We build paddy machinery and sell it through dealers. Their customers can no longer find enough drivers for the short planting season, so we need a six-row riding rice transplanter that also works without a driver.

1. We expect to sell 100 a year, at a middle price. Dealers must be able to service it with ordinary tools.
2. It plants six rows 300 mm apart. Hill spacing is selectable from 120 to 210 mm, and working speed reaches 1.2 m/s at every spacing.
3. It takes standard seedling mats, 280 x 580 mm and 6 kg wet. Seedlings per hill must be adjustable by at least two to one, and planting depth from 15 to 35 mm.
4. At 160 mm spacing and the heaviest seedling setting, it plants 150 m without anyone reloading it. It carries at least 15 mats in all, plus a rider of 80 kg.
5. Fields have up to 200 mm of mud over a hard pan. The underbody stays 350 mm above the pan across the middle 600 mm of its width. For turns and bunds, the planting gear lifts 300 mm clear of the mud.
6. Turning radius is at most 2 m at the middle of the rear axle. Rows can be shut off in pairs for narrow strips.
7. It follows planned passes by itself, with adjoining passes within 50 mm of their place. A rider can take over at any time.
8. A minder can stop it from 200 m away. Loss of the radio link or of electrical power also stops it. It then holds on a 10° field ramp, fully loaded.
9. For transport it is within 4.0 m long, 2.5 m wide and 3.1 m high, and weighs no more than 850 kg empty.
10. Electrics are 12 V. It accepts survey antennas with 5/8-11 threads and a guidance terminal on CAN, which dealers already stock.

---

**What the mud and the mats demand**

I plan for 18 mats, three a row: 108 kg. With an 80 kg rider and an estimated 750 kg of machine, that is 938 kg, or 9.2 kN. A 10° ramp pulls back with 9.2 × sin 10° = 1.6 kN. At 1.2 m/s and 120 mm spacing, each row needs 1.2 / 0.12 = 10 hills a second.

**Wheels between the rows**

The planting unit goes behind the wheels, so that its floats smooth the mud after the wheels have cut it. Rows lie 150, 450 and 750 mm from the middle. Rear wheels at 600 mm run midway between two rows, and their 124 mm wide tyres leave 88 mm to each hill. Tracks would sink less, but one 250 mm wide would leave 25 mm.

All four wheels drive. They are 950 mm across at the rear and 650 mm at the front. The gearing turns the front ones 1.46 times as fast, which matches the diameters within half a percent.

**One power path for travel and planting**

A 14 kW petrol engine drives a 16 cc hydrostatic unit through two V-belts. It gives stepless speed and reverse from one lever, which a rider's control or the guidance can command through the same actuator. A gear-change box would need a clutch and shift actuators as well.

The reduction from there to the rear wheels is 60/17 × 48/12 × 99/17 = 82. At 2,400 rpm the wheels turn at 29 rpm, which is 1.45 m/s. The rated 2,400 N m at the wheels gives 2,400 / 0.475 = 5.1 kN of pull. Planting at 40 N m and 120 mm spacing takes 2π × 40 / 0.12 = 2.1 kN of that.

Electric motors on the planting unit would save a shaft. But 40 N m at 680 rpm is 2.85 kW, or 237 A at 12 V, and the engine's generator gives 25 A. So planting is driven mechanically from the travel gearbox. This also ties the hills to the wheels. One turn of the clutch shaft moves the machine 128 mm, and a bought five-speed gearbox turns that into 120, 140, 160, 180 or 210 mm. A slip hub protects the drive, and a one-stop clutch parks the claws clear of the mud.

**Lifting without spilling mats**

A single arm would tip the unit as it rises. I use a parallelogram with 640 mm links, which keeps the unit upright. The cardan shaft is as long as the links and lies parallel to them, so its two joints always bend equally and the drive stays even.

The ram turns the links from 23° below level to 31° above; planting in 200 mm of mud is at 15° below. From there the rise is 640 × (sin 31° + sin 15°) = 495 mm. A 50 mm bore at 120 bar pushes with about 23.5 kN. At its weakest, fully lowered, that lifts 23.5 × 109 / 589 = 4.3 kN at the hitch, against about 2.4 kN for the loaded unit, an estimate. The ram's 16 mm base pin sees 31 kN / (2 × 200 mm²) = 78 MPa in shear at the cylinder's 160 bar limit.

**Ten hills a second**

A crank with one claw would need 600 strokes a minute. A rotor with two claws runs at 300 rpm for the same work. Inside each rotor, a fixed sun, two idlers and two planets give the claws their uneven swing. Elliptical gears would do the same but need special cutting. Mine are round, module 3 with 15 teeth, bored 3.2 mm off centre, so one hobbed gear in 16MnCr5 serves all 30 places. The price is backlash, which I estimate at 1.3° to 4° at the claw, depending on the rotor's angle. At the tip, 143 mm out, 4° is 10 mm, more than the finest bite. A friction brake on each planet shaft must take it up; the model has none yet.

Three cast chain cases carry two rotors each. A hand-released clutch on the shaft to each outer case drops its pair of rows.

**Feeding the mats**

A self-reversing screw shuttles the platform 15.5 mm a pick, so 18 picks cross the 280 mm mat. At each end a cam lifts a lever with a one-way clutch, which steps the feed belts. The guide rail slides to set the bite from 8 to 18 mm.

The loaded platform weighs about 110 kg, and 140 mm off centre it rolls the unit with about 150 N m. Two long springs to the mast pull back with an estimated 135 N m. Floats carry the unit on the mud, and the centre one's tilt sensor commands the lift. Pin holes in the float shoes set the depth from 12 to 40 mm.

**Steering that a person can overrule**

I estimate 300 N m at the pitman arm in mud. A 10 N m motor through 10.5:1 gives only 105 N m, so a hydraulic booster does the work and the motor grips the ordinary steering column. It runs lock to lock in 756° / 600° per second = 1.3 s. The rider keeps a direct shaft to the same gearbox.

At full lock the inner wheel turns 45° and the outer 34°. Near lock, a cable from the pitman arm frees the inner rear wheel.

**Knowing where it is, and stopping**

Two antennas 1,320 mm apart give heading even at standstill. They stand about 2.4 m up, above rider and racks, where 1° of roll moves them 41 mm sideways. An inertial unit is therefore needed to correct for lean.

The brake is spring-applied, and a spring-open bypass valve shares its circuit. The stop button, the 300 m radio stop and a lost link all cut that supply: drive goes off and the brake closes together. The brake's 100 N m on the propeller shaft becomes 100 × 4 × 99/17 / 0.475 = 4.9 kN at the ground.

Electrical peaks add up to 55 A behind a 60 A fuse. The 45 Ah battery covers what the generator can't.

**Made for a hundred a year**

- Gear cases are sand-cast A356, with 1.5° draft and machining stock on joint faces and bores. This volume wouldn't repay die-casting tools. The travel and feed cases share one flange: a 66 mm pilot and four M8 bolts, so one drilling jig serves many pieces.
- Frame, links and brackets are mostly S235 tube and plate, sawn or laser-cut, then welded. The rails are 80 × 40 × 3 mm box. Sleeves carry the axle bolts through them, so that tightening doesn't crush the walls.
- Decks and most covers are vacuum-formed ASA, 3 to 4 mm thick, with draft and large radii. Injection tools for panels this long would cost too much. The floats are rotomoulded HDPE.
- Engine, hydraulics, differential, bevel gears, clutches, bearings, chains and most electronics are bought.

**Leads, assembly and service**

Wiring to the unit follows the lift links, and antenna leads climb the right rear rack post. One gear pump feeds steering and then lift; the oil returns through a filter and cooler.

The frame is welded first. The drive train is built on the bench and raised into it, followed by steering gear, engine, lift and the finished planting unit. Electrics, covers, handrails and racks come next, and wheels last. A deck hatch opens to controller and fuses. Claws come off with two screws each, and the push rods' wearing buffers lie under a lid held by two screws and a pin.

**Check against the brief**

The model below still lacks the changes called for in points 2 to 6 and 8. All of them must be in before any machine is released.

1. *Volume and service:* processes suit 100 a year; price not costed; that needs quotes for castings and bought units. Claws and buffers come off with ordinary tools, but feed belts and pressed bearings need much more dismantling: to be tested.
2. *Rows, spacing, speed:* 300 mm and 120 to 210 mm, met on gearing. Speed is limited to 1.36 m/s at 120 mm spacing, where the planting clutch reaches 680 rpm: met on gearing, to be tested in mud. Wheel slip shortens the spacing, so the gearbox's ratios must be corrected for slip measured there, or 210 mm is missed.
3. *Mats and settings:* mats fit 284 mm lanes. The depth spans 12 to 40 mm: met on the pin holes, once brakes hold the claws steady. The bite can be set 2.25 to one, but the belts always step 0.53 rad × 26.5 mm = 14 mm. At finer bites they must slip under the mat, and at coarser ones it must slide on by its own weight: to be tested. The step must be made to follow the bite from 8 to 18 mm; the feed lever's harder knock at long steps is to be tested too.
4. *Range and load:* two mats a lane give 2 × 580/18 × 18 × 0.16 = 186 m, and 18 mats are carried: met. The seat is laid out for 900 N. Nothing senses an empty lane, so each needs a mat switch that stops driverless planting, and the mats on the racks must be moved by hand.
5. *Clearance and mud:* 416 mm under the tie-rod screws, met. Below the 200 mm mud level the unit sinks only 640 × (sin 23° - sin 15°) = 84 mm, so at the middle depth setting it can't plant in mud shallower than about 115 mm: missed for shallow fields. The links must be able to fall to about 35° below level, as sin 15° + 200/640 = 0.57; the ram has to be laid out anew for that, the cardan joints must be chosen for that angle, as their forks would all but touch, and the rear handrails must make room, as the platform's top would strike them from about 26°. The front final drives, outside the middle strip, come down to 217 mm. The outer floats clear the mud by about 375 mm with the unit rolled to its stop and the depth at its shallowest: met.
6. *Turning and rows:* 1.2 to 1.5 m, met on geometry, to be tested in mud; the two front wheels don't quite agree, so they scrub. Pairs shut off: met, but only by hand, and their belts go on stepping under the standing mats, so their drums need a release as well.
7. *Guidance:* 50 mm to be tested. Rider takeover: 16 / 0.195 = 82 N at the steering wheel's rim overrules the motor's peak, and moving the drive lever takes back the speed: met on layout, the controller's program still to be tested.
8. *Stopping:* 300 m rated range, and a lost link or supply closes the brake: met. But button and radio share one relay, whose contacts can weld shut; a second, monitored one must go in series. The brake holds three times the ramp's pull; grip, and tipping with the unit raised, are to be tested. Ballast at the nose must keep the front wheels down when it faces uphill, and a speed limit must keep it from tipping over if the brake closes while it backs down; both have to be worked out from weighed masses before that test, and the ballast counts towards the 850 kg. There is no obstacle sensor, so the minder must watch. As he can overlook someone, sensors that detect people ahead and behind must open the stop circuit in driverless work; their reach has to be worked out from the stopping distance, and they will add cost and some false stops.
9. *Size and mass:* 3,550 × 2,245 × 2,750 mm, met. 750 kg is an estimate without the ballast, to be weighed with it.
10. *Interfaces:* 12 V, 5/8-11 and CAN, met.

design.py (build123d, millimetres) builds the pieces and their assembly, and ends with product, the parts list, where each made piece names the folder of its shop programs. Its other words: bodies: what moves as one, the first standing still; joins: how the copies of a body hold; joints: a tree, each at 0 in the pose drawn; stops: copies that meet at the end of a range; loops: pins that close a linkage; couples: gears, screws, belts and cables; followers: pushed along until they touch; rolls: how it runs on the floor; springs: their two ends; cables: drawn only; order: each copy with the way it comes from, and how far; show: about six seconds of the product at work; along: threaded on before the wire is fixed; carries: the load of its use; yearly: how many are made in a year; spec: the ratings, loads, sizes and flows of such a product; drives: what moves each axis; tools: tool points with their payload; tolerances: datums, sizes and fits that matter, by piece. Part 1 of 7:

FILE: design.py
"""Driverless six-row riding rice transplanter. x forward, y left, z up; the origin lies on the hard pan under the rear axle."""

import math
from collections import defaultdict
from contextlib import contextmanager
from dataclasses import dataclass, replace
from functools import cache

from build123d import *


# ---------------------------------------------------------------- sizes

# Wheels and axles
REAR_R, FRONT_R = 475, 325
WHEELBASE = 1080
REAR_Y, FRONT_Y, KINGPIN_Y = 600, 540, 420
AXLE_Z = 580  # front axle, propeller shaft and rear cross shaft
CROSS_X = 100  # rear cross shaft
REAR_SPOKES, REAR_LUGS, FRONT_LUGS = 5, 15, 20
REAR_RIM = dict(r=385, deep=25, wide=30, wall=2)
FRONT_RIM = dict(r=263, deep=30, wide=40, wall=3)
REAR_SPOKE_D, WHEEL_PLATE_T, FRONT_DISC_T = 25, 4, 8
HUB_D = 56
JOURNAL, PINION_JOURNAL, AXLE_D = 20.015, 25.015, 30.015  # m5, for 6004, 32005 and 6206 bearings
KEYS = {3: (3, 9.2, 12.4), 6: (6, 6.5, 12.8), 8: (7, 11, 18.3)}  # DIN 6885, by width: height, floor of the seat and top of the keyway
AXLE_KEY_TOP, TIMING_KEY_L = KEYS[8][2], 6
HUB_KEY, BULL_KEY, PINION_KEY = (17, 63), (10, 63), (8, 40)  # from the hub's face, and length

# Transmission
MODULE = 2.5
PINION_Z, CHANGE_Z, FINAL_Z, BULL_Z = 17, 60, 68, 99
MITRE_M, MITRE_Z, MITRE_BACK, MITRE_PIN = 3.5, 17, 50, 41
BEVEL_M, BEVEL_Z, CROWN_Z, BEVEL_SEAT, BEVEL_PIN = 3, 12, 48, 76, 86
COUNTER_X = WHEELBASE - MODULE * (PINION_Z + FINAL_Z) / 2
PTO_Z = AXLE_Z + MODULE * CHANGE_Z
INPUT_X = COUNTER_X + MODULE * (PINION_Z + CHANGE_Z) / 2
GEARBOX_JOINT, GEARBOX_FACE, GEARBOX_PAD = 68, 93, 112
CENTRE_FACE = 90
MITRE_PAD, CROWN_PAD, CROWN_JOINT = 58, 104, 44
PORT_D, NOSE, FLANGE_D, FLANGE_T, PORT_PITCH = 66, 8, 108, 10, 64  # every port of every case takes the same flange
PORT_BOLTS = [(u * PORT_PITCH / 2, v * PORT_PITCH / 2) for u, v in ((1, 1), (-1, 1), (-1, -1), (1, -1))]
PORT_DOWELS, DOWEL_POSITION = [(-45, 0), (45, 0)], 0.02  # each lies within this zone about its true place from the port's pilot
PINION_SHIM = 1  # between each bevel pinion and its bearing
BEVEL_BACK = CROWN_PAD - NOSE - PINION_SHIM
SWIVEL_L = AXLE_Z - MITRE_PAD - FRONT_R - CROWN_PAD
NECK_D, KEEPER_Z = 68, 44  # two dog-point screws in a swivel's neck run in a groove of its kingpin
SPACING_L, HILL_SPACINGS = 130, (120, 140, 160, 180, 210)
ENGINE_X, ENGINE_Z, BELT_Y = 1535, 1020, 212
HST_IN_X = INPUT_X + 50
ENGINE_PULLEY_R, HST_PULLEY_R, GROOVES, PULLEY_W = 43, 68, (-7.5, 7.5), 35  # to the belts' inner face
TRUNNION, SPEED_LEVER_L, ACTUATOR_X = (1025, 125), 90, 690

# Steering
WHEEL_CENTRE, COLUMN_TILT, STEERING_WHEEL_D = (1005, 0, 1540), 21, 390
STEER_RATIO, PITMAN_SWING = 10.5, 36
COLUMN_D, COLUMN_BORE, COLUMN_FOOT, COLUMN_TOP, SPIGOT_D, SPIGOT_L = 45, 40, -800, -140, 44, 30  # from the steering wheel
PITMAN_X, PITMAN_L, PITMAN_SPREAD = 1306, 160, 18
STEER_ARM, CLUTCH_EAR = (156, 40), 50  # 45 degrees of lock on the inner wheel
ARM_Z = FRONT_R + CROWN_PAD + FLANGE_T
TIE_L = math.hypot(WHEELBASE + STEER_ARM[0] - PITMAN_X + PITMAN_L, KINGPIN_Y + STEER_ARM[1] - PITMAN_SPREAD)

# Frame and body
RAIL_Y, RAIL_TOP, RAIL_H, RAIL_L, TUBE, JOIST_H = 265, 876, 80, 1885, 40, 20
RAIL_IN, RAIL_OUT = RAIL_Y - TUBE / 2, RAIL_Y + TUBE / 2
CROSS_MEMBERS = (400, 640, 1490, 1690, 1860)
OUTRIGGERS, DECK_BEAMS = (480, 640, 800), (20, 345)
FLOOR_BEARERS, FLOOR_BARS, DECK_JOISTS = (960, 1170), (810, 940), (-700, -540, -380, -220, -70, 70, 220, 700)
DECK_EDGE_X = -86
HANGER_BOLTS, HANGER_Z = (-45, 0, 170, 215), RAIL_TOP - RAIL_H / 2  # from each axle toward the other
FLOOR_Z, DECK_Z, DECK_HALF, SKIN = 880, 1112, 800, 4
SIDE_TUBE_Y, HANDRAIL_Y = 804, 835
COWL_Y, DASH_HOOP_X, BONNET_HOOP_X, NOSE_POST_X, STAFF_X = 245, 1185, 1415, 1780, 1941
DASH_Z, DASH_TOP, BONNET_TOP, GLUE_LINE = 1200, 1340, 1385, 0.1
BONNET_FRAME = Pos(1262, 0, DASH_Z) * Rot(0, 16, 0)
SEAT_X, SEAT_Z, SEAT_FEET = 400, 1180, [(x, y) for x in (345, 510) for y in (-120, 120)]

# Racks
POST_X, POST_Y, POST, POST_FOOT, POST_TOP = (1245, 1680), 660, 30, 802, 2350
TIERS, POST_HOLES, RECEIVER_Y = (1150, 1505, 1860), (1265, 1380, 1620, 1735, 1975, 2090), -540
TRAY_X, TRAY_Y, TRAY_L, TRAY_W, TRAY_H = 1500, 850, 700, 320, 40
GANTRY_Z, GANTRY_BAR, SLEEVE_D = 2320, 25, 12
FLAG_Z, FLAG_LEAN, ROSETTE_X = 1425, 4, 1962

# Lift
LINK_L, LINK_DROP, RAM_DOWN, RAM_UP = 640, 15, -16, 102
LINK_X, LOWER_Z, UPPER_Z = -48, 760, 970
LINK = Vector(-LINK_L * math.cos(math.radians(LINK_DROP)), 0, -LINK_L * math.sin(math.radians(LINK_DROP)))
CHEEK_Y, CHEEK_T, LINK_T, PIN_D = 45, 8, 10, 16
CRANK, RAM_BASE = (3, 850), (335, 846)
HITCH_X, ROLL_Z, ROLL_RANGE = LINK_X + LINK.X, PTO_Z + LINK.Z, 8
YOKE_L, UNIT_W = 55, 33.3  # a cardan yoke, and a UCFL204 from its foot to the end of its ring
TRUNNION_X = HITCH_X - YOKE_L - NOSE
FEED_X = TRUNNION_X - SWIVEL_L - MITRE_PAD

# Planting unit
ROWS, ROW_PITCH, CASE_PITCH = 6, 300, 600
ROW_Y = [(k - (ROWS - 1) / 2) * ROW_PITCH for k in range(ROWS)]
CASE_Y = (-CASE_PITCH, 0, CASE_PITCH)
ROTOR_X, ROTOR_Z, CHAIN_L = -1316, 380, 381
LINE_X = ROTOR_X + CHAIN_L
BEAM, BEAM_HALF = 60, 950
BEAM_X = FEED_X + MITRE_PAD + FLANGE_T - BEAM / 2
CHAIN_PITCH, STRAND, CASE_TEETH = 9.525, 10.24, 16  # ISO 606 06B
DROP_TEETH, DROP_Y = (14, 28), -112  # one turn of the planting clutch is one pick
ECC_M, ECC_Z, ECC, ECC_SPAN, ECC_BACKLASH = 3, 15, 3.2, 45.1, 0.26  # the teeth keep 0.25 of play where the gears' middles come closest
ROTOR_Y, ARM_Y = 92, 162  # joint faces of rotor and arm, from the middle of the chain case
ROTOR_POSE, ARM_MEAN, CAM_LEAD = 120, -42, 19
ROD_Y, ROD_DEEP, CLAW_SEAT, CLAW_TIP, SPRING_SEAT = 33, 12, 47, 135, -24
FORK_SEAT = 99  # from the rocker's head: pushed out, the fork ends flush with the claw's tips
ROCKER_PIVOT, ROCKER_L, ROCKER_TOE, ROCKER_SWING = (25, 9), 24, (-5.5, -8.4), 19
BUFFER_AT, BUFFER_D, BUFFER_L, BUFFER_GIVE = (38.1, 22.2), 10, 23, 12  # the rocker may swing this many degrees into its buffer before its toe meets the cam
FOOT, FOOT_SLOPE, LANE_R = (-1125, 440), 63, 3050  # the lanes' floor is an arc that starts at the foot
LANE_START, LANE_END, LANE_T, SHUTTLE = 32, 1090, 3, 139.5  # 18 turns of the screw and 18 picks a stroke
MAT_W, MAT_L, LANE_W = 280, 580, 284  # the standard seedling mat, and the lanes' clear width at their floor
CROSS_RAILS, UPPER_RAIL = (85, 520, 740, 1050), 740
ROLLERS, ROLLER_N, DRUM_D = (165, 440), -29, 50
BELT_W, BELT_OFFSET, STUD_H = 80, 60, 7
BITE_RANGE = (-2, 8)  # the guide rail slides up the slope in its slots: the claws take 18 to 8 mm of mat, and 16 as drawn
SUPPORT_Y, SCREW_Y, SCREW_LEAD = 440, 300, 15.5
MAT_BAR = (750, 178)
FLOAT_Z, FLOAT_TOP, FLOAT_PINS, FLOAT_SWING = 200, 238, ((-1130, 288), (-1010, 288)), 5
DEPTH_HOLES = [(22 * k, 7 * k) for k in range(-2, 3)]  # the pins' places in a float's shoe plant 40 to 12 mm deep, and 26 as drawn
RAKE_X, RAKE_Z, RAKE_RANGE = -780, 392, (-2, 9)
MARKER_X, MARKER_Y, MARKER_Z, MARKER_RANGE = -820, 1085, 575, 118

WHITE, TEAL, BLACK = "#f1f1ec", "#45bccd", "#1d1e20"
WHITE_PAINT, BLACK_PAINT, WHEEL_PAINT = f"{WHITE} paint", f"{BLACK} paint", "#4d4840 paint"
WHITE_PLASTIC, TEAL_PLASTIC, BLACK_PLASTIC = f"{WHITE} plastic", f"{TEAL} plastic", f"{BLACK} plastic"
STEEL, STRONG_STEEL, SHAFT_STEEL = "mild steel S235", "structural steel S355", "alloy steel 42CrMo4"
GEAR_STEEL, CASTING = "case-hardening steel 16MnCr5", "aluminium A356"
PITCH = {3: 0.5, 4: 0.7, 5: 0.8, 6: 1, 8: 1.25, 10: 1.5, 12: 1.75}
CLEAR = {3: 3.4, 4: 4.5, 5: 5.5, 6: 6.6, 8: 9, 10: 11, 12: 13.5}
SPOT_FACE, RIB_GRIP = {5: 10, 6: 13, 8: 17}, 0.08
CASE_SCREWS = {5: 20, 6: 20, 8: 30}  # their lengths
DOWEL_SLEEVES = {5: (8, 3), 6: (10, 3), 8: (12, 4)}  # by screw: diameter, and depth in each half of a case
X, Y, Z = Vector(1, 0, 0), Vector(0, 1, 0), Vector(0, 0, 1)
SIDES = (-1, 1)  # right, left
CUT = Mode.SUBTRACT

# ---------------------------------------------------------------- features

PIECES, MAKERS = {}, {}


def made(material, finish, **more):
    """Enters a made piece in the parts list, under its function's name."""
    def enter(function):
        folder = function.__name__.removeprefix("make_")
        return listed(function, dict(folder=folder, material=material, finish=finish, **more))
    return enter


def bought(title, finish, material="steel", **more):
    return lambda function: listed(function, dict(bought=title, finish=finish, material=material, **more))


def listed(function, entry):
    name = function.__name__.removeprefix("make_").replace("_", " ").capitalize()
    PIECES[name], MAKERS[name] = entry, cache(function)
    return MAKERS[name]


def female(d, spots, z0, z1, plane=Plane.XY):
    """The tapped holes of a bought unit."""
    at = lambda u, v, z: tuple(plane.from_local_coords((u, v, z)))
    return [{"male": False, "d": d, "pitch": PITCH[d], "from": at(u, v, z0), "to": at(u, v, z1)} for u, v in spots]


def sin(degrees):
    return math.sin(math.radians(degrees))


def cos(degrees):
    return math.cos(math.radians(degrees))


def polar(r, degrees, about=(0, 0)):
    return about[0] + r * cos(degrees), about[1] + r * sin(degrees)


def frame(origin, z_dir=Z, x_dir=None):
    z_dir = Vector(z_dir).normalized()
    return Plane(origin, x_dir=x_dir or (X if abs(z_dir.X) < 1e-9 else Y.cross(z_dir) if abs(z_dir.Y) < 1e-9 else Z.cross(z_dir)), z_dir=z_dir).location


def rounded(points, closed):
    """Lines through points (a Vector and a corner radius each), joined by arcs."""
    ends, count = [], len(points)
    for k, (p, r) in enumerate(points):
        if not r or not closed and k in (0, count - 1):
            ends.append((p, None, p))
            continue
        a, b = (points[k - 1][0] - p).normalized(), (points[(k + 1) % count][0] - p).normalized()
        half = a.get_angle(b) / 2
        leg = r * cos(half) / sin(half)
        ends.append((p + a * leg, p + (a + b).normalized() * (r / sin(half) - r), p + b * leg))
    edges = []
    for k, (start, middle, end) in enumerate(ends):
        if middle is not None:
            edges.append(Edge.make_three_point_arc(start, middle, end))
        if (closed or k < count - 1) and (ends[(k + 1) % count][0] - end).length > 1e-6:
            edges.append(Edge.make_line(end, ends[(k + 1) % count][0]))
    return Wire(edges)


def beside(points, by, closed=True):
    """The corners (x, y, radius) moved to the left of their way."""
    spots, out = [Vector(p[0], p[1]) for p in points], []
    for k, p in enumerate(spots):
        a = (p - spots[k - 1] if closed or k else spots[1] - p).normalized()
        b = (spots[(k + 1) % len(spots)] - p).normalized() if closed or k < len(spots) - 1 else a
        moved = p + Z.cross(a + b) * (by / (1 + a.dot(b)))
        r = points[k][2] if len(points[k]) > 2 else 0
        out.append((moved.X, moved.Y, r and r - math.copysign(1, a.cross(b).Z) * by))
    return out


def outline(*points, inset=0):
    """A face within corners (x, y) or (x, y, radius)."""
    if sum(a[0] * b[1] - a[1] * b[0] for a, b in zip(points, points[1:] + points[:1])) < 0:
        points = points[::-1]
    return Face(rounded([(Vector(x, y), r) for x, y, r in beside(points, inset)], True))


def oblong(x0, x1, y0, y1, r=0):
    return outline((x0, y0, r), (x1, y0, r), (x1, y1, r), (x0, y1, r))


def band(points, t):
    """The section of bent sheet of thickness t about a middle line."""
    return outline(*beside(points, -t / 2, False), *beside(points, t / 2, False)[::-1])


def hull(*lobes, grow=0):
    """The face that a string round the circles (x, y, r) encloses; they are listed anticlockwise."""
    if len(lobes) == 1:
        return Face(Wire.make_circle(lobes[0][2] + grow, Plane(lobes[0][:2])))
    ways = [math.degrees(math.atan2(b[1] - a[1], b[0] - a[0]) - math.acos((a[2] - b[2]) / math.dist(a[:2], b[:2]))) for a, b in zip(lobes, lobes[1:] + lobes[:1])]
    edges = []
    for k, lobe in enumerate(lobes):
        rim, turn = lambda c, way: polar(c[2] + grow, way, c), (ways[k] - ways[k - 1]) % 360
        edges.append(Edge.make_three_point_arc(rim(lobe, ways[k - 1]), rim(lobe, ways[k - 1] + turn / 2), rim(lobe, ways[k])))
        edges.append(Edge.make_line(rim(lobe, ways[k]), rim(lobes[(k + 1) % len(lobes)], ways[k])))
    return Face(Wire(edges))


def arc_slot(centre, r, start, end, w):
    edges = [Edge.make_three_point_arc(*(polar(r + s * w / 2, a, centre) for a in (start, (start + end) / 2, end)[::s])) for s in (1, -1)]
    for a, s in ((end, 1), (start, -1)):
        edges.append(Edge.make_three_point_arc(*(polar(w / 2, a + s * q, polar(r, a, centre)) for q in (0, 90, 180))))
    return Face(Wire(edges))


SIDE = Plane.XZ  # x forward and z up; its depth runs to the right
END = Plane.YZ  # y and z; its depth runs forward


def slab(face, z0, z1, plane=Plane.XY, mode=Mode.ADD):
    extrude(plane.offset(z0) * face, amount=z1 - z0, dir=plane.z_dir, mode=mode)


def block(x0, x1, y0, y1, z0, z1, r=0, mode=Mode.ADD):
    slab(oblong(x0, x1, y0, y1, r), z0, z1, mode=mode)


def pebble(x0, x1, y0, y1, z0, z1, r):
    """A block with all edges rounded."""
    box = Solid.make_box(x1 - x0, y1 - y0, z1 - z0, Plane((x0, y0, z0)))
    add(box.fillet(r, box.edges()))


def pegs(d, spots, z0, z1, plane=Plane.XY, mode=Mode.ADD):
    add([Solid.make_cylinder(d / 2, abs(z1 - z0), Plane(plane.from_local_coords((u, v, min(z0, z1))), z_dir=plane.z_dir)) for u, v in spots], mode=mode)


def peg(d, z0, z1, at=(0, 0), plane=Plane.XY):
    pegs(d, [at], z0, z1, plane)


def holes(d, spots, z0, z1, plane=Plane.XY):
    pegs(d, spots, z0, z1, plane, CUT)


def hole(d, z0, z1, at=(0, 0), plane=Plane.XY):
    holes(d, [at], z0, z1, plane)


def cross_hole(d, z, reach=40):
    hole(d, -reach, reach, (0, z), END)


def blind_taps(d, spots, z0, z1, plane=Plane.XY):
    """Threads from z0 to z1, drilled two pitches deeper."""
    holes(d, spots, z0, z1, plane)
    holes(d - PITCH[d], spots, z0, z1 + math.copysign(2 * PITCH[d], z1 - z0), plane)


def turned(*points, plane=Plane.XY, mode=Mode.ADD):
    """A profile of points (r, z) revolved about the plane's normal."""
    revolve(plane * (Plane.XZ * outline(*points)), Axis(plane.origin, plane.z_dir), mode=mode)


def rounds(z0, outside, inside=(), c=0.5):
    """Steps (diameter, up to z) along z from z0, outside and in the bore, with chamfers c at both ends."""
    def steps(rows, way):
        points, z = [], z0
        for d, to in rows:
            points += [(d / 2, z), (d / 2, to)]
            z = to
        (r0, _), (r1, _) = points[0], points[-1]
        first = [(r0 - way * c, z0), (r0, z0 + c)] if r0 and c else points[:1]
        last = [(r1, z - c), (r1 - way * c, z)] if r1 and c else points[-1:]
        return first + points[1:-1] + last
    turned(*steps(outside, 1), *steps(inside or [(0, outside[-1][1])], -1)[::-1])


def ring(outer, bore, z0, z1, c=0):
    rounds(z0, [(outer, z1)], [(bore, z1)], c)


def box_tube(w, h, wall, length):
    block(-w / 2, w / 2, -h / 2, h / 2, 0, length, 2 * wall)
    block(wall - w / 2, w / 2 - wall, wall - h / 2, h / 2 - wall, 0, length, wall, CUT)


@dataclass
class Bent:
    """Tube or rod, bent along a path with one centre-line radius."""
    d: float
    wall: float
    r: float
    path: list


def bent(stock):
    line = rounded([(Vector(p), stock.r) for p in stock.path], False)
    start = Plane(stock.path[0], z_dir=Vector(stock.path[1]) - Vector(stock.path[0]))
    bore = [Wire.make_circle(stock.d / 2 - stock.wall, start)] if stock.wall else []
    sweep(Face(Wire.make_circle(stock.d / 2, start), bore), line)


def flipped(stock):
    return replace(stock, path=[(x, -y, z) for x, y, z in stock.path])


def hoop(r, deep, wide, wall):
    turned(*[(r + u * deep / 2, v * wide / 2, 2 * wall) for u, v in ((1, 1), (-1, 1), (-1, -1), (1, -1))])
    turned(*[(r + u * (deep / 2 - wall), v * (wide / 2 - wall), wall) for u, v in ((1, 1), (-1, 1), (-1, -1), (1, -1))], mode=CUT)


def key_seat(w, z0, z1, floor):
    """A round-ended keyway in a shaft's +x side."""
    slab(hull((0, z0 + w / 2, w / 2), (0, z1 - w / 2, w / 2)), floor, floor + 10, END, CUT)


def twin_key_seats(z0, length, w=8):
    """Two opposite key seats."""
    for s in SIDES:
        slab(hull((0, z0 + w / 2, w / 2), (0, z0 + length - w / 2, w / 2)), *sorted((s * KEYS[w][1], s * 16)), END, CUT)


def twin_keyways(w, z0, z1):
    block(-KEYS[w][2], KEYS[w][2], -w / 2 - 0.025, w / 2 + 0.025, z0, z1, mode=CUT)


def keyway(w, to, z0, z1):
    block(0, to, -w / 2, w / 2, z0, z1, mode=CUT)


def flank(m, z, backlash):
    """(radius, half the tooth's angle) up an involute flank of 20 degrees."""
    r = m * z / 2
    base, root = r * cos(20), r - 1.25 * m
    involute = lambda q: math.tan(a := math.acos(min(base / q, 1))) - a
    low = max(base, root)
    return [(q, math.degrees((math.pi * m / 2 - backlash) / (2 * r) + involute(r) - involute(q))) for q in (low + (r + m - low) * f for f in (0, 0.15, 0.4, 0.7, 1))]


def teeth(m, z, backlash=0.12, about=(0, 0)):
    """A spur gear's face, with a tooth on +x."""
    side, root, edges = flank(m, z, backlash), m * (z / 2 - 1.25), []
    for at in (360 * k / z for k in range(z)):
        rise, fall = ([Vector(polar(q, at + s * a, about)) for q, a in side] for s in (-1, 1))
        edges += [Edge.make_spline(rise), Edge.make_line(rise[-1], fall[-1]), Edge.make_spline(fall[::-1])]
        foot = side[0][1]
        edges.append(Edge.make_three_point_arc(*(polar(root, at + a, about) for a in (foot, 180 / z, 360 / z - foot))))
        if side[0][0] > root + 1e-6:
            edges += [Edge.make_line(polar(root, at - foot, about), rise[0]), Edge.make_line(fall[0], polar(root, at + foot, about))]
    return Face(Wire(edges))


def bevel(m, z, mate, face, cut=True):
    """A straight bevel gear's toothed ring, its apex at the origin and a tooth on +x; uncut, its pitch cone."""
    cone, reach = math.degrees(math.atan2(z, mate)), m * math.hypot(z, mate) / 2
    high, small = reach * cos(cone), 1 - face / reach
    at = lambda up, f: ((m * z / 2 + up * cos(cone)) * f, (high - up * sin(cone)) * f)
    tip = m if cut else -0.1
    turned((0, at(-1.4 * m, small)[1]), at(-1.4 * m, small), at(tip, small), at(tip, 1), at(-2.2 * m, 1), (0, at(-2.2 * m, 1)[1]))
    if cut:
        virtual = z / cos(cone)
        side = flank(m, virtual, 0.3)
        side = [(m * (virtual / 2 - 1.25), side[0][1])] + [side[k] for k in (1, 2, 3, 4)]
        corners = []
        for k in range(z):
            for s, points in ((-1, side), (1, side[::-1])):
                for q, a in points:
                    r, h = at(q - m * virtual / 2, 1)
                    corners.append(Vector(*polar(r / h, 360 * k / z + s * a / cos(cone)), 1))
        add(Solid.make_loft([Wire.make_polygon([p * h for p in corners]) for h in (high * small * 0.6, high * 1.6)], True), mode=Mode.INTERSECT)


def pitch_radius(z):
    return CHAIN_PITCH / 2 / sin(180 / z)


def sprocket(z, strands=1):
    """An 06B sprocket's toothed plates, 5.3 wide."""
    for k in range(strands):
        peg(2 * pitch_radius(z) + 5, -2.65 - k * STRAND, 2.65 - k * STRAND)
    holes(6.4, [polar(pitch_radius(z), 360 * k / z) for k in range(z)], -15, 3)


def chain(a, b, strands=1):
    """An 06B roller chain round two sprockets (x, y, teeth): side plates, and the rollers' outer line."""
    lobes = [(x, y, pitch_radius(z)) for x, y, z in (a, b)]
    slab(hull(*lobes, grow=4.2), -5.5 - (strands - 1) * STRAND, 5.5)
    for k in range(strands):
        slab(hull(*lobes, grow=2.55), -2.9 - k * STRAND, 2.9 - k * STRAND, mode=CUT)
    slab(hull(*lobes, grow=-4), -17, 6, mode=CUT)


def tension_ring(span, counts, places):
    """A springy toothed ring, squeezed oval between a chain's two runs; its teeth are drawn as a plain rim."""
    r0, r1 = map(pitch_radius, counts)
    lobes = [(x, 0, r0 + (r1 - r0) * x / span) for x in places]
    slab(hull(*lobes, grow=2.57), -2.65, 2.65)
    slab(hull(*lobes, grow=-6), -2.65, 2.65, mode=CUT)


def drafted(shape, z0, z1, draft, top=0):
    """A solid between shape(inset) at two heights; it leans in by draft from z = 0, and has a top edge of that radius."""
    solid = Solid.make_loft([(Pos(0, 0, z) * shape(z * sin(draft) / cos(draft))).outer_wire() for z in (z0, z1)], True)
    return solid.fillet(top, solid.faces().sort_by(Axis.Z)[-1].edges()) if top else solid


@dataclass
class Mound:
    """A formed shell: its plan at the rim, height, draft, top edge and wall; roof: a side profile in place of a flat top."""
    plan: list
    high: float
    draft: float
    edge: float
    wall: float
    roof: list = None


SKIRT = 20  # trimmed off under the rim


def mound(shell, inset=0, below=0):
    """The shell's solid body, inset from its outer skin, from below its rim."""
    plan = lambda lean: outline(*shell.plan, inset=lean + inset / cos(shell.draft))
    if not shell.roof:
        return drafted(plan, -below, shell.high - inset, shell.draft, shell.edge - inset)
    walls = drafted(plan, -below, shell.high, shell.draft)
    roof = Solid.extrude(SIDE.offset(-1000) * outline(*shell.roof, inset=inset), -2000 * Y)
    solid = (walls & roof).solid()
    is_top = lambda f: 1.5 * sin(shell.draft) < f.normal_at().Z and abs(f.normal_at().Y) < 1e-6
    tops = [e for f in solid.faces() if is_top(f) for e in f.edges()]
    return solid.fillet(shell.edge - inset, [e for e in tops if sum(e.is_same(other) for other in tops) == 1])


def formed(shell):
    add(mound(shell, 0, SKIRT))
    add(mound(shell, shell.wall, SKIRT + 1), mode=CUT)
    split(bisect_by=Plane.XY, keep=Keep.TOP)


@dataclass
class Case:
    """A pan-shaped casting. Its joint face lies on z = 0, its floor at depth, and its bosses end at top."""
    lobes: list  # the room: circles (x, y, r)
    depth: float
    wall: float
    top: float
    ears: list  # (x, y, tapped)
    ear: float  # their height
    screw: int
    bosses: list = ()  # (x, y, diameter, inner end)
    bores: list = ()  # (x, y, diameter, from, to), each cut from the end that it starts at
    taps: list = ()  # (x, y, thread, depth), from the top
    pads: list = ()  # (x, y, way in degrees, reach, half its width, height, height of its port or None)
    seats: list = ()  # bosses that stand only inside: (x, y, diameter, inner end)
    floor: float = 0  # its thickness, where it is not the wall's


DRAFT, STOCK, EAR_STOCK = 1.5, 2.5, 1.6
LEAN = sin(DRAFT) / cos(DRAFT)


def pattern(case):
    """The raw casting's outside, with stock on the joint face, the bosses and the pads."""
    add(drafted(lambda lean: hull(*case.lobes, grow=case.wall - lean), -STOCK, case.depth + (case.floor or case.wall), DRAFT, min(case.wall, 4) + min(case.wall, case.depth) / 2))
    for x, y, _ in case.ears:
        near = hull(*case.lobes).outer_wire().closest_points(Vertex(x, y, 0))[0]
        r = SPOT_FACE[case.screw] / 2 + 1
        add(drafted(lambda lean: hull((x, y, r), (near.X, near.Y, r + 1), grow=-lean), -STOCK, case.ear + EAR_STOCK, DRAFT))
    for x, y, way, reach, half, high, _ in case.pads:
        pad = lambda lean: Pos(x, y) * Rot(0, 0, way) * oblong(0, reach + 1.5 + high * LEAN - lean, lean - half - high * LEAN, half + high * LEAN - lean, 5)
        add(drafted(pad, -STOCK, high, DRAFT))
    for x, y, d, _ in case.bosses:
        add(drafted(lambda lean: hull((x, y, d / 2 + case.top * LEAN - lean)), case.depth + 1, case.top + STOCK, DRAFT))


def core(case):
    """The room inside, and the larger bores less their stock."""
    room = drafted(lambda lean: hull(*case.lobes, grow=-lean), -STOCK - 1, case.depth, DRAFT, min(case.wall, 4))
    for x, y, d, inner in (*case.bosses, *case.seats):
        if inner < case.depth:
            room -= Solid.make_cone(d / 2 - 1, d / 2 - 1 + (case.depth + 1 - inner) * LEAN, case.depth + 1 - inner, Plane((x, y, inner)))
    for x, y in sorted({bore[:2] for bore in case.bores}):
        steps = [bore[2:] for bore in case.bores if bore[:2] == (x, y)]
        d, z1 = min(d for d, _, _ in steps) - 2 * STOCK, min(max(max(s[1:]) for s in steps) - STOCK, case.top - 8)
        z0 = min([b[3] for b in (*case.bosses, *case.seats) if b[:2] == (x, y)] + [case.depth]) - 1
        if d >= 20 and z1 > z0 + 5 and z0 < case.depth + 1:
            room += Solid.make_cone(d / 2, d / 2 - (z1 - z0) * LEAN, z1 - z0, Plane((x, y, z0)))
    return room


def pad_plane(pad):
    """A pad's machined face, about its port."""
    x, y, way, reach, _, high, port = pad
    return Plane((*polar(reach, way, (x, y)), port or high / 2), x_dir=(-sin(way), cos(way), 0), z_dir=(cos(way), sin(way), 0))


def machined(case):
    pattern(case)
    add(core(case), mode=CUT)
    block(-999, 999, -999, 999, -9, 0, mode=CUT)
    block(-999, 999, -999, 999, case.top, case.top + 9, mode=CUT)
    for x, y, d, z0, z1 in case.bores:
        hole(d, z0, z1, (x, y))
    for x, y, d, deep in case.taps:
        blind_taps(d, [(x, y)], case.top, case.top - deep)
    for x, y, tapped in case.ears:
        if tapped and case.ear > 3 * case.screw:
            blind_taps(case.screw, [(x, y)], 0, 2 * case.screw + 1)
        else:
            hole(case.screw if tapped else CLEAR[case.screw], 0, case.ear + EAR_STOCK, (x, y))
        if not tapped:
            hole(SPOT_FACE[case.screw], case.ear, case.top, (x, y))
    for pad in case.pads:
        plane = pad_plane(pad)
        slab(oblong(-pad[4] - 9, pad[4] + 9, -pad[5], pad[5]), 0, 9, plane, CUT)
        if pad[6]:
            hole(PORT_D, 0, -port_depth(pad), plane=plane)
            blind_taps(8, PORT_BOLTS, 0, -17, plane)


def port_depth(pad):
    return 48 if pad[3] == MITRE_PAD else 38


def handed(case):
    """The same casting mirrored about its x axis."""
    flip = lambda rows: [(row[0], -row[1], *row[2:]) for row in rows]
    return replace(case, lobes=flip(case.lobes)[::-1], ears=flip(case.ears), bosses=flip(case.bosses), bores=flip(case.bores), taps=flip(case.taps), seats=flip(case.seats),
                   pads=[(x, -y, -way, *rest) for x, y, way, *rest in case.pads])


def dowelled(case, *ears):
    """The casting with seats for locating sleeves round these of its screws."""
    d, deep = DOWEL_SLEEVES[case.screw]
    return replace(case, bores=[*case.bores, *[(*case.ears[k][:2], d, 0, deep) for k in ears]])


def port_taps(x, y):
    return [(x + u, y + v, 8, 17) for u, v in PORT_BOLTS]


def port_flange(z=0):
    holes(CLEAR[8], PORT_BOLTS, z, z + FLANGE_T)


def on_lanes(s, n=0, y=0):
    """A place on the platform, s up the slope from the foot and n above the lanes' floor: x runs up the slope and z out of it."""
    centre = polar(LANE_R, FOOT_SLOPE - 90, FOOT)
    slope = FOOT_SLOPE - math.degrees(s / LANE_R)
    x, z = polar(LANE_R + n, slope + 90, centre)
    return frame((x, y, z), (-sin(slope), 0, cos(slope)), (cos(slope), 0, sin(slope)))


def lane_spot(s, n=0, up=0):
    at = point(on_lanes(s, n), up, 0, 0)
    return at.X, at.Z


def point(at, *local):
    return (at * Pos(*local)).position


def axis(at, way=Z):
    return point(at, way) - at.position


# ---------------------------------------------------------------- standard parts

HEXAGON = {6: (10, 4), 8: (13, 5.3), 10: (16, 6.4), 12: (18, 7.5)}
BEARINGS = {"6004": (20, 27, 42, 12), "6204": (20, 29, 47, 14), "6206": (30, 40, 62, 16), "32005": (25, 36, 47, 15)}


def standard(title, name, shape, finish="zinc steel", **more):
    """Enters a catalogue part in the parts list when it is first used."""
    if name not in PIECES:
        PIECES[name], MAKERS[name] = dict(bought=title, finish=finish, **more), cache(shape)
    return name


def bolt(d, length):
    def shape():
        with BuildPart() as p:
            slab(outline(*[polar(HEXAGON[d][0] / 2 / cos(30), 60 * k) for k in range(6)]), 0, HEXAGON[d][1])
            peg(d, -length, 0)
        return p.part
    return standard(f"ISO4017 M{d}x{length}", f"Bolt M{d}x{length}", shape)


def cap_screw(d, length):
    def shape():
        with BuildPart() as p:
            rounds(-length, [(d, 0), ({4: 7, 5: 8.5, 6: 10, 8: 13}[d], d)], c=0.4)
            slab(outline(*[polar(0.45 * d, 60 * k) for k in range(6)]), 0.45 * d, d, mode=CUT)
        return p.part
    return standard(f"ISO4762 M{d}x{length}", f"Cap screw M{d}x{length}", shape)


def pan_screw(d, length):
    def shape():
        with BuildPart() as p:
            turned((0, -length), (0.1 * d, -length), (d / 2, 0.8 * d - length), (d / 2, 0), (0.95 * d, 0), (0.95 * d, 0.45 * d), (0.63 * d, 0.83 * d), (0, 0.83 * d))
        return p.part
    return standard(f"TAPPING {d}x{length}", f"Tapping screw {d}x{length}", shape)


def button_screw(d, length):
    def shape():
        with BuildPart() as p:
            turned((0, -length), (d / 2, -length), (d / 2, 0), (0.95 * d, 0), (0.95 * d, 0.1 * d), (0.45 * d, 0.55 * d), (0, 0.55 * d))
        return p.part
    return standard(f"ISO7380 M{d}x{length}", f"Button screw M{d}x{length}", shape)


def set_screw(d, length):
    def shape():
        with BuildPart() as p:
            rounds(-length, [(d, 0)])
        return p.part
    return standard(f"ISO4026 M{d}x{length}", f"Set screw M{d}x{length}", shape)


def lock_nut(d):
    def shape():
        with BuildPart() as p:
            flats, thread, high = {5: (8, 4.7, 6.2), 8: (13, 6.8, 9.2), 10: (16, 8.4, 11.4)}[d]
            slab(outline(*[polar(flats / 2 / cos(30), 60 * k) for k in range(6)]), 0, thread)
            turned((0, thread), (0.47 * flats, thread), (0.4 * flats, high), (0, high))
            hole(d, 0, high)
        return p.part
    return standard(f"ISO7040 M{d}", f"Lock nut M{d}", shape)


def washer(d):
    def shape():
        with BuildPart() as p:
            ring(2 * d, 1.05 * d, 0, d / 5)
        return p.part
    return standard(f"ISO7089 M{d}", f"Washer M{d}", shape)


def spring_pin(d, length):
    def shape():
        with BuildPart() as p:
            ring(d, 0.6 * d, -length / 2, length / 2)
        return p.part
    return standard(f"spring pin ISO 8752 {d}x{length}", f"Spring pin {d}x{length}", shape, "blackened steel", material="steel")


def key(w, h, length):
    def shape():
        with BuildPart() as p:
            slab(hull((0, w / 2, w / 2), (0, length - w / 2, w / 2)), 0, h, END)
        return p.part
    return standard(f"parallel key DIN 6885 A {w}x{h}x{length}", f"Key {w}x{length}", shape, "steel", material="steel")


@bought("parallel key DIN 6885 B 6x6x20", "steel")
def make_square_ended_key():
    with BuildPart() as p:
        block(0, 6, -3, 3, 0, 20)
    return p.part


def locating_sleeve(screw):
    d, deep = DOWEL_SLEEVES[screw]
    def shape():
        with BuildPart() as p:
            ring(d, CLEAR[screw], 1 - deep, deep, 0.3)
        return p.part
    return standard(f"ground locating sleeve {d}x{CLEAR[screw]}x{2 * deep - 1}", f"Locating sleeve {d}", shape, "steel", material="steel")


@bought("ISO2338 8x20", "steel")
def make_dowel():
    with BuildPart() as p:
        rounds(0, [(8, 20)])
    return p.part


@bought("dog-point set screw ISO 4028 M8x20", "blackened steel", threads=[{"male": True, "d": 8, "pitch": PITCH[8], "from": (0, 0, 0), "to": (0, 0, -16)}])
def make_dog_screw():
    with BuildPart() as p:
        rounds(-20, [(5.5, -16), (8, 0)])
        slab(outline(*[polar(2.3, 60 * k) for k in range(6)]), -4, 0, mode=CUT)
    return p.part


@bought("grease nipple DIN 71412 A M6", "zinc steel", threads=[{"male": True, "d": 6, "pitch": PITCH[6], "from": (0, 0, 0), "to": (0, 0, -6)}])
def make_grease_nipple():
    with BuildPart() as p:
        rounds(-6, [(6, 0), (4.5, 7), (6.5, 11)])
        slab(outline(*[polar(4, 60 * k) for k in range(6)]), 0, 3)
    return p.part


@bought("V-ring seal VA 60", "black rubber", "rubber NBR")
def make_swivel_seal():
    with BuildPart() as p:
        turned((29.95, 0), (33.5, 0), (33.5, 3), (31.5, 3), (34, 6.2), (32.8, 6.2), (29.95, 3.6))  # its lip is drawn 0.1 into the bush's flange
    return p.part


def bearing(number):
    """A bearing's two rings; the ball bearings are of the kind with two lip seals, 2RS."""
    bore, split, outer, wide = BEARINGS[number]
    def shape(a, b):
        with BuildPart() as p:
            ring(a, b, 0, wide)
            if number == "6206":  # the balls are drawn as a rib of the inner ring
                play = 0.05 * (a == outer)
                slab(hull((0, 0, split / 2 + 5 + play)) - hull((0, 0, split / 2 - 1)), 4 - play, wide - 4 + play, mode=CUT if play else Mode.ADD)
        return p.part
    title = {"6206": "ball bearing 6206-2RS", "32005": "tapered roller bearing 32005 X"}.get(number, f"BEARING {number}")
    return (standard(title, f"Bearing {number} outer", lambda: shape(outer, split + 0.1), "steel", material="steel"),
            standard(title, f"Bearing {number} inner", lambda: shape(split, bore), "steel", material="steel"))


def tube_plug(stock):
    """A ribbed plug for a round tube's end; the ribs are drawn as they sit."""
    def shape():
        with BuildPart() as p:
            rounds(-14, [(stock.d - 2 * stock.wall + RIB_GRIP, 0), (stock.d, 4)], [(stock.d - 2 * stock.wall - 5, 0), (0, 4)], c=0)
            fillet(p.edges().sort_by(Axis.Z)[-1], 2.5)
        return p.part
    return standard(f"ribbed tube plug {stock.d}", f"Tube plug {stock.d}", shape, "#1d1e20 plastic", material="PP")


def box_plug(w, h, wall):
    """The same for a rectangular tube."""
    def shape():
        with BuildPart() as p:
            u, v = (size / 2 - wall + RIB_GRIP / 2 for size in (w, h))
            block(-w / 2, w / 2, -h / 2, h / 2, 0, 4, 2 * wall)
            block(-u, u, -v, v, -14, 0, wall)
            block(2.5 - u, u - 2.5, 2.5 - v, v - 2.5, -14, 0, 1, CUT)
        return p.part
    return standard(f"ribbed tube plug {w} x {h}", f"Tube plug {w}x{h}", shape, "#1d1e20 plastic", material="PP")


def seal(bore, outer, wide):
    def shape():
        with BuildPart() as p:
            turned((bore / 2, 0), (bore / 2 + 1.5, 0), (bore / 2 + 1.5, wide - 2), (outer / 2 - 1.5, wide - 2), (outer / 2 - 1.5, 0), (outer / 2, 0), (outer / 2, wide), (bore / 2, wide))
        return p.part
    return standard(f"shaft seal {bore}x{outer}x{wide}", f"Seal {bore}x{outer}", shape, "black rubber", material="rubber NBR")


@bought("DIN6799 12", "zinc steel")
def make_pin_clip():
    with BuildPart() as p:
        ring(23, 12, 0, 1.3)
        block(0, 12, -5.2, 5.2, 0, 1.3, mode=CUT)
    return p.part


@bought("ISO4035 M8", "zinc steel")
def make_jam_nut():
    with BuildPart() as p:
        slab(outline(*[polar(HEXAGON[8][0] / 2 / cos(30), 60 * k) for k in range(6)]), 0, 4)
        hole(8, 0, 4)
    return p.part


# ---------------------------------------------------------------- gearbox and axles

# The gearbox holds 3.5 l of gear oil; all other cases are packed with grease. Joint faces and flanges are closed with anaerobic sealant,
# and every screw in a tapped metal hole is set with medium thread locker.

FINAL_U, CHANGE_V, INPUT_U = WHEELBASE - COUNTER_X, PTO_Z - AXLE_Z, INPUT_X - COUNTER_X
AXLE_FLOOR = 12  # the floors that the half axles are bolted to carry the machine's weight
GEARBOX_LOBES = [(0, 0, 86), (FINAL_U, 0, 97), (INPUT_U, CHANGE_V, 58), (0, CHANGE_V, 86)]
GEARBOX_EARS = [polar(102, 225), (50, -108), polar(113, -25, (FINAL_U, 0)), (197, 85), polar(74, 45, (INPUT_U, CHANGE_V)), polar(102, 95, (0, CHANGE_V)), polar(102, 138, (0, CHANGE_V)), (-102, 75)]
GEARBOX_CASE = dowelled(Case(GEARBOX_LOBES, 138, 6, 161, [(u, v, True) for u, v in GEARBOX_EARS], 15, 8,
                    bosses=[(0, 0, 60, 138), (0, CHANGE_V, 60, 138), (FINAL_U, 0, 112, 138)],
                    bores=[(0, 0, 42, 130, 150), (0, 0, 34, 130, 153), (0, CHANGE_V, 42, 130, 150), (0, CHANGE_V, 34, 130, 153), (FINAL_U, 0, PORT_D, 161, 137)],
                    taps=port_taps(FINAL_U, 0), pads=[(0, v, 180, GEARBOX_PAD, 43, 149, GEARBOX_JOINT) for v in (0, CHANGE_V)], floor=AXLE_FLOOR), 0, 4)
OIL_PLUGS = [(60, -74), (-48, 195)]  # drain, and filler
GEARBOX_COVER = handed(dowelled(Case(GEARBOX_LOBES, 8, 6, 25, [(u, v, False) for u, v in GEARBOX_EARS], 11, 8,
                            bosses=[(0, 0, 60, 2), (0, CHANGE_V, 60, 2), (FINAL_U, 0, 112, 2), (INPUT_U, CHANGE_V, 112, 2), *[(u, v, 24, 8) for u, v in OIL_PLUGS]],
                            bores=[(0, 0, 42, 0, 14), (0, 0, 34, 0, 17), (0, CHANGE_V, 42, 0, 14), (0, CHANGE_V, 34, 0, 17), (FINAL_U, 0, PORT_D, 25, 0), (INPUT_U, CHANGE_V, PORT_D, 25, 0), *[(u, v, 9, 0, 11) for u, v in OIL_PLUGS]],
                            taps=port_taps(FINAL_U, 0) + port_taps(INPUT_U, CHANGE_V) + [(u, v, 12, 14) for u, v in OIL_PLUGS], floor=AXLE_FLOOR), 0, 4))
MITRE_CASE = Case([(0, 0, 29)], 92, 12, 104, [(u, v, True) for u, v in PORT_BOLTS], 26, 8, bores=[(0, 0, PORT_D, 0, 60), (*PORT_DOWELS[1], 8, 0, 11)], pads=[(0, 0, 0, MITRE_PAD, 43, 101, MITRE_PAD)])
FEED_CASE = replace(MITRE_CASE, top=112, bosses=[(0, 0, 58, 92)], bores=[(0, 0, PORT_D, 0, 60), (0, 0, 42, 112, 100), (0, 0, 34, 112, 91)])
CROWN_EARS = [polar(98, a) for a in (55, 125, 180, 235, 305)]
CROWN_PORT = [(0, 0, 0, CROWN_PAD, 43, 88, CROWN_JOINT)]
SWIVEL_CASE = dowelled(Case([(0, 0, 82)], 84, 6, 100, [(u, v, True) for u, v in CROWN_EARS], 15, 8, bosses=[(0, 0, 72, 79)], bores=[(0, 0, 42, 70, 91), (0, 0, 34, 70, 94)], pads=CROWN_PORT), 1, 3)
SWIVEL_COVER = dowelled(Case([(0, 0, 82)], 8, 6, 31, [(u, v, False) for u, v in CROWN_EARS], 11, 8, bosses=[(0, 0, 82, 6)], bores=[(0, 0, 62, 0, 22), (0, 0, 55, 0, 31)]), 1, 3)
CLUTCH_PORTS = [(0, -68), (-68, 0)]  # where the side clutches' cables come in
CENTRE_CASE = dowelled(Case([(0, 0, 82)], 117, 6, 134, SWIVEL_CASE.ears, 15, 8, bosses=[(0, 0, 112, 111), *[(u, v, 30, 117) for u, v in CLUTCH_PORTS]], bores=[(0, 0, PORT_D, 134, 110), *[(u, v, 9, 134, 114) for u, v in CLUTCH_PORTS]],
                            taps=port_taps(0, 0) + [(u, v, 12, 13) for u, v in CLUTCH_PORTS], pads=[(0, 0, 0, CROWN_PAD, 43, 122, CROWN_JOINT)], floor=AXLE_FLOOR), 1, 3)
CENTRE_COVER = dowelled(Case([(0, 0, 82)], 23, 6, 46, SWIVEL_COVER.ears, 11, 8, bosses=[(0, 0, 112, 23)], bores=[(0, 0, PORT_D, 46, 22)], taps=port_taps(0, 0), floor=AXLE_FLOOR), 1, 3)
FINAL_SPAN = MODULE * (PINION_Z + BULL_Z) / 2
FINAL_LOBES = [(0, 0, 133), (FINAL_SPAN, 0, 53)]
FINAL_EARS = [(polar(149, a)[0], s * polar(149, a)[1]) for a in (72, 120, 160) for s in SIDES] + [(FINAL_SPAN + 36, s * 62) for s in SIDES]
FINAL_JOINT, FINAL_BOLTS = 504, [polar(56, 45 + 90 * k) for k in range(4)]
FINAL_CASE = dowelled(Case(FINAL_LOBES, 42, 6, 59, [(u, v, True) for u, v in FINAL_EARS], 15, 8, bosses=[(0, 0, 82, 36), (FINAL_SPAN, 0, 112, 36)],
                           bores=[(0, 0, 62, 30, 52), (0, 0, 48, 30, 54), (FINAL_SPAN, 0, PORT_D, 59, 35), *[(FINAL_SPAN + u, v, 8, 59, 48) for u, v in PORT_DOWELS]], taps=port_taps(FINAL_SPAN, 0)), 0, 1)
FINAL_COVER = dowelled(Case(FINAL_LOBES, 22, 6, 71, [(u, v, False) for u, v in FINAL_EARS], 11, 8, bosses=[(0, 0, 82, 20)], seats=[(FINAL_SPAN, 0, 64, 2)],
                            bores=[(0, 0, 62, 10, 62), (0, 0, 55, 10, 71), (FINAL_SPAN, 0, 47, 0, 16), (FINAL_SPAN, 0, 38, 0, 19)]), 0, 1)
FINAL_Y = FINAL_JOINT - FINAL_CASE.top
FRONT_TUBE_L = KINGPIN_Y - MITRE_PAD - GEARBOX_FACE - 2 * FLANGE_T
REAR_TUBE_L = FINAL_Y - CENTRE_FACE - 2 * FLANGE_T
QUILL_END = COUNTER_X - GEARBOX_PAD - 30
COUPLING_X = 300
PINION_QUILL_L, PINION_SEAL = 64, (34, 52, 7)  # DIN 3760
QUILL_TAPS, CLUTCH_TAPS = ([polar(45, start + 90 * k) for k in range(4)] for start in (0, 45))
CLUTCH_X = QUILL_END - SPACING_L


@made(CASTING, BLACK_PAINT)
def make_gearbox_case():
    with BuildPart() as p:
        machined(GEARBOX_CASE)
    return p.part


@made(CASTING, BLACK_PAINT)
def make_gearbox_cover():
    with BuildPart() as p:
        machined(GEARBOX_COVER)
    return p.part


@made(CASTING, BLACK_PAINT)
def make_mitre_case():
    with BuildPart() as p:
        machined(MITRE_CASE)
    return p.part


@made(CASTING, BLACK_PAINT)
def make_swivel_case():
    with BuildPart() as p:
        machined(SWIVEL_CASE)
    return p.part


@made(CASTING, BLACK_PAINT)
def make_swivel_cover():
    with BuildPart() as p:
        machined(SWIVEL_COVER)
    return p.part


@made(CASTING, BLACK_PAINT)
def make_centre_case():
    with BuildPart() as p:
        machined(CENTRE_CASE)
    return p.part


@made(CASTING, BLACK_PAINT)
def make_centre_cover():
    with BuildPart() as p:
        machined(CENTRE_COVER)
    return p.part


@made(CASTING, BLACK_PAINT)
def make_final_case():
    with BuildPart() as p:
        machined(FINAL_CASE)
    return p.part


@made(CASTING, BLACK_PAINT)
def make_final_cover():
    with BuildPart() as p:
        machined(FINAL_COVER)
    return p.part


@made(STEEL, BLACK_PAINT)
def make_axle_flange():
    with BuildPart() as p:
        rounds(-NOSE, [(PORT_D - 0.04, 0), (FLANGE_D, FLANGE_T), (51.7, 22)], [(42, 4), (34, 5), (28, 12), (24, 22)])  # seats for a bearing and an oil seal
        port_flange()
        holes(8, PORT_DOWELS, 0, FLANGE_T)
    return p.part

@made(STEEL, BLACK_PAINT)
def make_bearing_flange():
    with BuildPart() as p:
        rounds(-NOSE, [(PORT_D - 0.04, 0), (FLANGE_D, FLANGE_T)], [(42, 4), (34, FLANGE_T)])
        port_flange()
    return p.part


@made(STEEL, BLACK_PAINT)
def make_gearbox_quill():
    """Carries a mitre gear's shaft on two bearings, with an oil seal between them; brake or spacing gearbox is piloted on its tail and screwed to its flange."""
    with BuildPart() as p:
        nose = MITRE_BACK - GEARBOX_PAD
        rounds(nose, [(PORT_D - 0.04, 0), (FLANGE_D, FLANGE_T), (56, 30)], [(42, nose + 12), (34, nose + 13), (28, nose + 20), (24, 16), (34, 18), (42, 30)])
        port_flange()
        holes(8, QUILL_TAPS, 0, FLANGE_T)
    return p.part


@made(STEEL, BLACK_PAINT)
def make_pinion_quill():
    """Carries the rear pinion on two tapered rollers; the seal in its mouth runs on the coupling's hub."""
    with BuildPart() as p:
        _, seat, wide = PINION_SEAL
        rounds(-NOSE, [(PORT_D - 0.04, 0), (FLANGE_D, FLANGE_T), (60, PINION_QUILL_L)], [(47, 7), (40, 35), (47, PINION_QUILL_L - wide), (seat, PINION_QUILL_L)])
        port_flange()
    return p.part


@made(STEEL, BLACK_PAINT)
def make_front_axle_tube():
    with BuildPart() as p:
        ring(60, 52, 0, FRONT_TUBE_L)
    return p.part


@made(STEEL, BLACK_PAINT)
def make_rear_axle_tube():
    with BuildPart() as p:
        ring(60, 52, 0, REAR_TUBE_L)
    return p.part


@made(STEEL, BLACK_PAINT)
def make_axle_hanger():
    """Its long side takes the wheels' pull to the rail; the notch passes a floor bearer."""
    with BuildPart() as p:
        high, near, far = HANGER_Z - AXLE_Z, HANGER_BOLTS[0] - 22, HANGER_BOLTS[-1] + 22
        notch = WHEELBASE - FLOOR_BEARERS[0]
        slab(outline((-46, -48, 45), (28, -48, 45), (far, high - 22, 15), (far, high + 22, 15), (notch + 28, high + 22, 6), (notch + 28, high - 6, 6),
                     (notch - 28, high - 6, 6), (notch - 28, high + 22, 6), (near, high + 22, 15)), 0, 8)
        slab(outline((-8, 20, 20), (150, high - 50, 20), (-18, high - 50, 20)), 0, 8, mode=CUT)
        hole(60.4, 0, 8)
        holes(CLEAR[10], [(u, high) for u in HANGER_BOLTS], 0, 8)
    return p.part


@made("steel C45", BLACK_PAINT)
def make_kingpin():
    """The hollow pivot of a front wheel, and of the planting unit's roll."""
    with BuildPart() as p:
        groove = SWIVEL_L - KEEPER_Z
        rounds(-NOSE, [(PORT_D - 0.04, 0), (FLANGE_D, FLANGE_T), (60, 16), (44.94, groove - 3), (38, groove + 3), (44.94, SWIVEL_L - 15)], [(42, 4), (34, 8), (24, SWIVEL_L - 15)])
        port_flange()
    return p.part


def neck(*seat):
    rounds(-NOSE, [(PORT_D - 0.04, 0), (FLANGE_D, FLANGE_T), (NECK_D, 72)], [*seat, (52, 72)])
    port_flange()
    hole(8, -NECK_D, NECK_D, (0, KEEPER_Z), SIDE)
    hole(6, -NECK_D, 0, (0, KEEPER_Z), END)


@made(STEEL, BLACK_PAINT)
def make_swivel_neck():
    with BuildPart() as p:
        neck((47, 7), (40, 12))
    return p.part


@made(STEEL, BLACK_PAINT)
def make_roll_neck():
    with BuildPart() as p:
        neck((42, 4), (34, 12))
    return p.part


@made("phosphor bronze", "bronze")
def make_swivel_bush():
    with BuildPart() as p:
        rounds(14, [(52.05, 72), (NECK_D, SWIVEL_L - 16.1)], [(45, SWIVEL_L - 16.1)])
        hole(CLEAR[8], -NECK_D, NECK_D, (0, KEEPER_Z), SIDE)
        hole(5, -NECK_D, 0, (0, KEEPER_Z), END)
    return p.part


@made(GEAR_STEEL, "steel")
def make_counter_shaft():
    with BuildPart() as p:
        rounds(-82, [(JOURNAL, -70), (26, -62), (36, -34), (26, 18), (JOURNAL, 82)])
        slab(teeth(MODULE, PINION_Z), -62, -34)
        twin_key_seats(47, 26, 6)
        cross_hole(6, MITRE_PIN)
    return p.part


@made(SHAFT_STEEL, "steel")
def make_change_shaft():
    with BuildPart() as p:
        rounds(-82, [(JOURNAL, -70), (26, 18), (JOURNAL, 82)])
        twin_key_seats(47, 26, 6)
        cross_hole(6, MITRE_PIN)
    return p.part


@made(GEAR_STEEL, "steel")
def make_change_gear():
    """One of the pair that takes the HST's power down to the counter shaft."""
    with BuildPart() as p:
        slab(teeth(MODULE, CHANGE_Z), 0, 18)
        peg(27, 18, 20)
        hole(20.03, 0, 20)
        twin_keyways(6, 0, 20)
    return p.part


@made(GEAR_STEEL, "steel")
def make_input_pinion():
    with BuildPart() as p:
        slab(teeth(MODULE, PINION_Z), 0, 20)
        peg(34, 20, 34)
        hole(20.03, 0, 34)
        cross_hole(6, 27)
    return p.part


@made(GEAR_STEEL, "steel")
def make_final_gear():
    with BuildPart() as p:
        slab(teeth(MODULE, FINAL_Z), 0, 25)
        hole(90.02, 0, 25)
        holes(CLEAR[8], FINAL_BOLTS, 0, 25)
    return p.part


@made(GEAR_STEEL, "steel")
def make_rear_pinion():
    """Runs between the axle flange's bearing and one in the cover."""
    with BuildPart() as p:
        peg(27, 0, 2)
        peg(34, 2, 16)
        slab(teeth(MODULE, PINION_Z), 16, 48)
        peg(27, 48, 53)
        hole(20.03, 0, 53)
        twin_keyways(6, 0, 53)
    return p.part


@made(GEAR_STEEL, "steel")
def make_bull_gear():
    with BuildPart() as p:
        slab(teeth(MODULE, BULL_Z), 0, 30)
        hole(220, 0, 8)
        long = REAR_SEAT - 16 - BULL_Y
        peg(50, 30, long - 2)
        peg(39, long - 2, long)
        hole(30.03, 0, long)
        twin_keyways(8, 0, long)
    return p.part


@bought("limited-slip differential, 90 mm, with keyed side gears", "steel", grams=3600, threads=female(8, FINAL_BOLTS, -35, -23))
def make_differential():
    with BuildPart() as p:
        rounds(-85, [(27, -66), (90, -35), (128, -23), (90, 44), (40, 66), (27, 85)], [(20.03, 85)])
        keyway(6, 12.8, -85, 85)
        holes(8, FINAL_BOLTS, -35, -23)
    return p.part


@bought("side clutch pack, two spring-closed multi-plate clutches on one carrier, released by cable", "steel", grams=2600)
def make_side_clutch_pack():
    """Past 25 degrees of the pitman arm, a cable frees the inner rear wheel, and the machine turns about it."""
    with BuildPart() as p:
        rounds(-82, [(27, -80), (30, -10), (80, 64), (27, 82)], c=0.5)
        for s in SIDES:
            hole(20.03, 50 * s, 82 * s)
            twin_keyways(6, *sorted((50 * s, 82 * s)))
        cross_hole(10, -40)
    return p.part


@bought("mitre reducer set m3.5 z17, lapped", "steel")
def make_mitre_gear():
    with BuildPart() as p:
        bevel(MITRE_M, MITRE_Z, MITRE_Z, 12)
        rounds(30, [(34, MITRE_BACK - 2), (27, MITRE_BACK)], c=0)
        hole(20, 0, MITRE_BACK)
        cross_hole(6, MITRE_PIN)
    return p.part


@bought("spiral mitre reducer set m3.5 z17, lapped", "steel")
def make_spiral_mitre_gear():
    """Meshes across a swivel."""
    with BuildPart() as p:
        bevel(MITRE_M, MITRE_Z, MITRE_Z, 12, cut=False)  # drawn as its pitch cone
        rounds(30, [(34, MITRE_BACK - 2), (27, MITRE_BACK)], c=0)
        hole(20, 0, MITRE_BACK)
        cross_hole(6, MITRE_PIN)
    return p.part


@bought("bevel reducer set m3 z12/48, lapped", "steel")
def make_bevel_pinion():
    with BuildPart() as p:
        bevel(BEVEL_M, BEVEL_Z, CROWN_Z, 22)
        rounds(73, [(33, 75), (38, BEVEL_BACK - 2), (33, BEVEL_BACK)], c=0)
        hole(25, BEVEL_SEAT - 0.5, BEVEL_BACK)
        cross_hole(8, BEVEL_PIN)
    return p.part


@bought("shim rings DIN 988 25 x 35, pack of 0.5 to 1.5", "steel")
def make_pinion_shim():
    """Picked at assembly, so that the tapered rollers keep 0 to 0.05 of end play."""
    with BuildPart() as p:
        ring(35, 25.1, 0, PINION_SHIM)
    return p.part


@bought("bevel reducer set m3 z12/48, lapped", "steel")
def make_crown_wheel():
    with BuildPart() as p:
        bevel(BEVEL_M, CROWN_Z, BEVEL_Z, 22)
        rounds(23, [(130, 28), (50, 48), (39, 50)], c=0)
        hole(30, 0, 50)
        cross_hole(10, 40)
    return p.part


@made(SHAFT_STEEL, "steel")
def make_front_half_shaft():
    with BuildPart() as p:
        rounds(32, [(JOURNAL, KINGPIN_Y - 22)])
        key_seat(6, 36, 76, 6.5)
        cross_hole(6, KINGPIN_Y - MITRE_PIN)
    return p.part


@made(SHAFT_STEEL, "steel")
def make_rear_half_shaft():
    with BuildPart() as p:
        rounds(51, [(JOURNAL, FINAL_JOINT + 16)])
        twin_key_seats(53, 28, 6)
        twin_key_seats(FINAL_Y + NOSE + PINION_KEY[0], PINION_KEY[1], 6)
    return p.part


@made(SHAFT_STEEL, "steel")
def make_kingpin_shaft():
    with BuildPart() as p:
        rounds(BEVEL_SEAT, [(PINION_JOURNAL, CROWN_PAD + 9), (JOURNAL, AXLE_Z - FRONT_R - 22)])
        cross_hole(8, BEVEL_PIN)
        cross_hole(6, AXLE_Z - FRONT_R - MITRE_PIN)
    return p.part


@made(SHAFT_STEEL, "steel")
def make_propeller_shaft():
    with BuildPart() as p:
        rounds(22, [(JOURNAL, COUNTER_X - COUPLING_X - 1)])
        for z in (MITRE_PIN, COUNTER_X - QUILL_END + 44, COUNTER_X - COUPLING_X - 22):
            cross_hole(6, z)
    return p.part


@made(SHAFT_STEEL, "steel")
def make_pinion_shaft():
    with BuildPart() as p:
        rounds(BEVEL_SEAT, [(PINION_JOURNAL, CROWN_PAD + 49.5), (JOURNAL, COUPLING_X - CROSS_X - 1)])
        cross_hole(8, BEVEL_PIN)
        cross_hole(6, COUPLING_X - CROSS_X - 22)
    return p.part
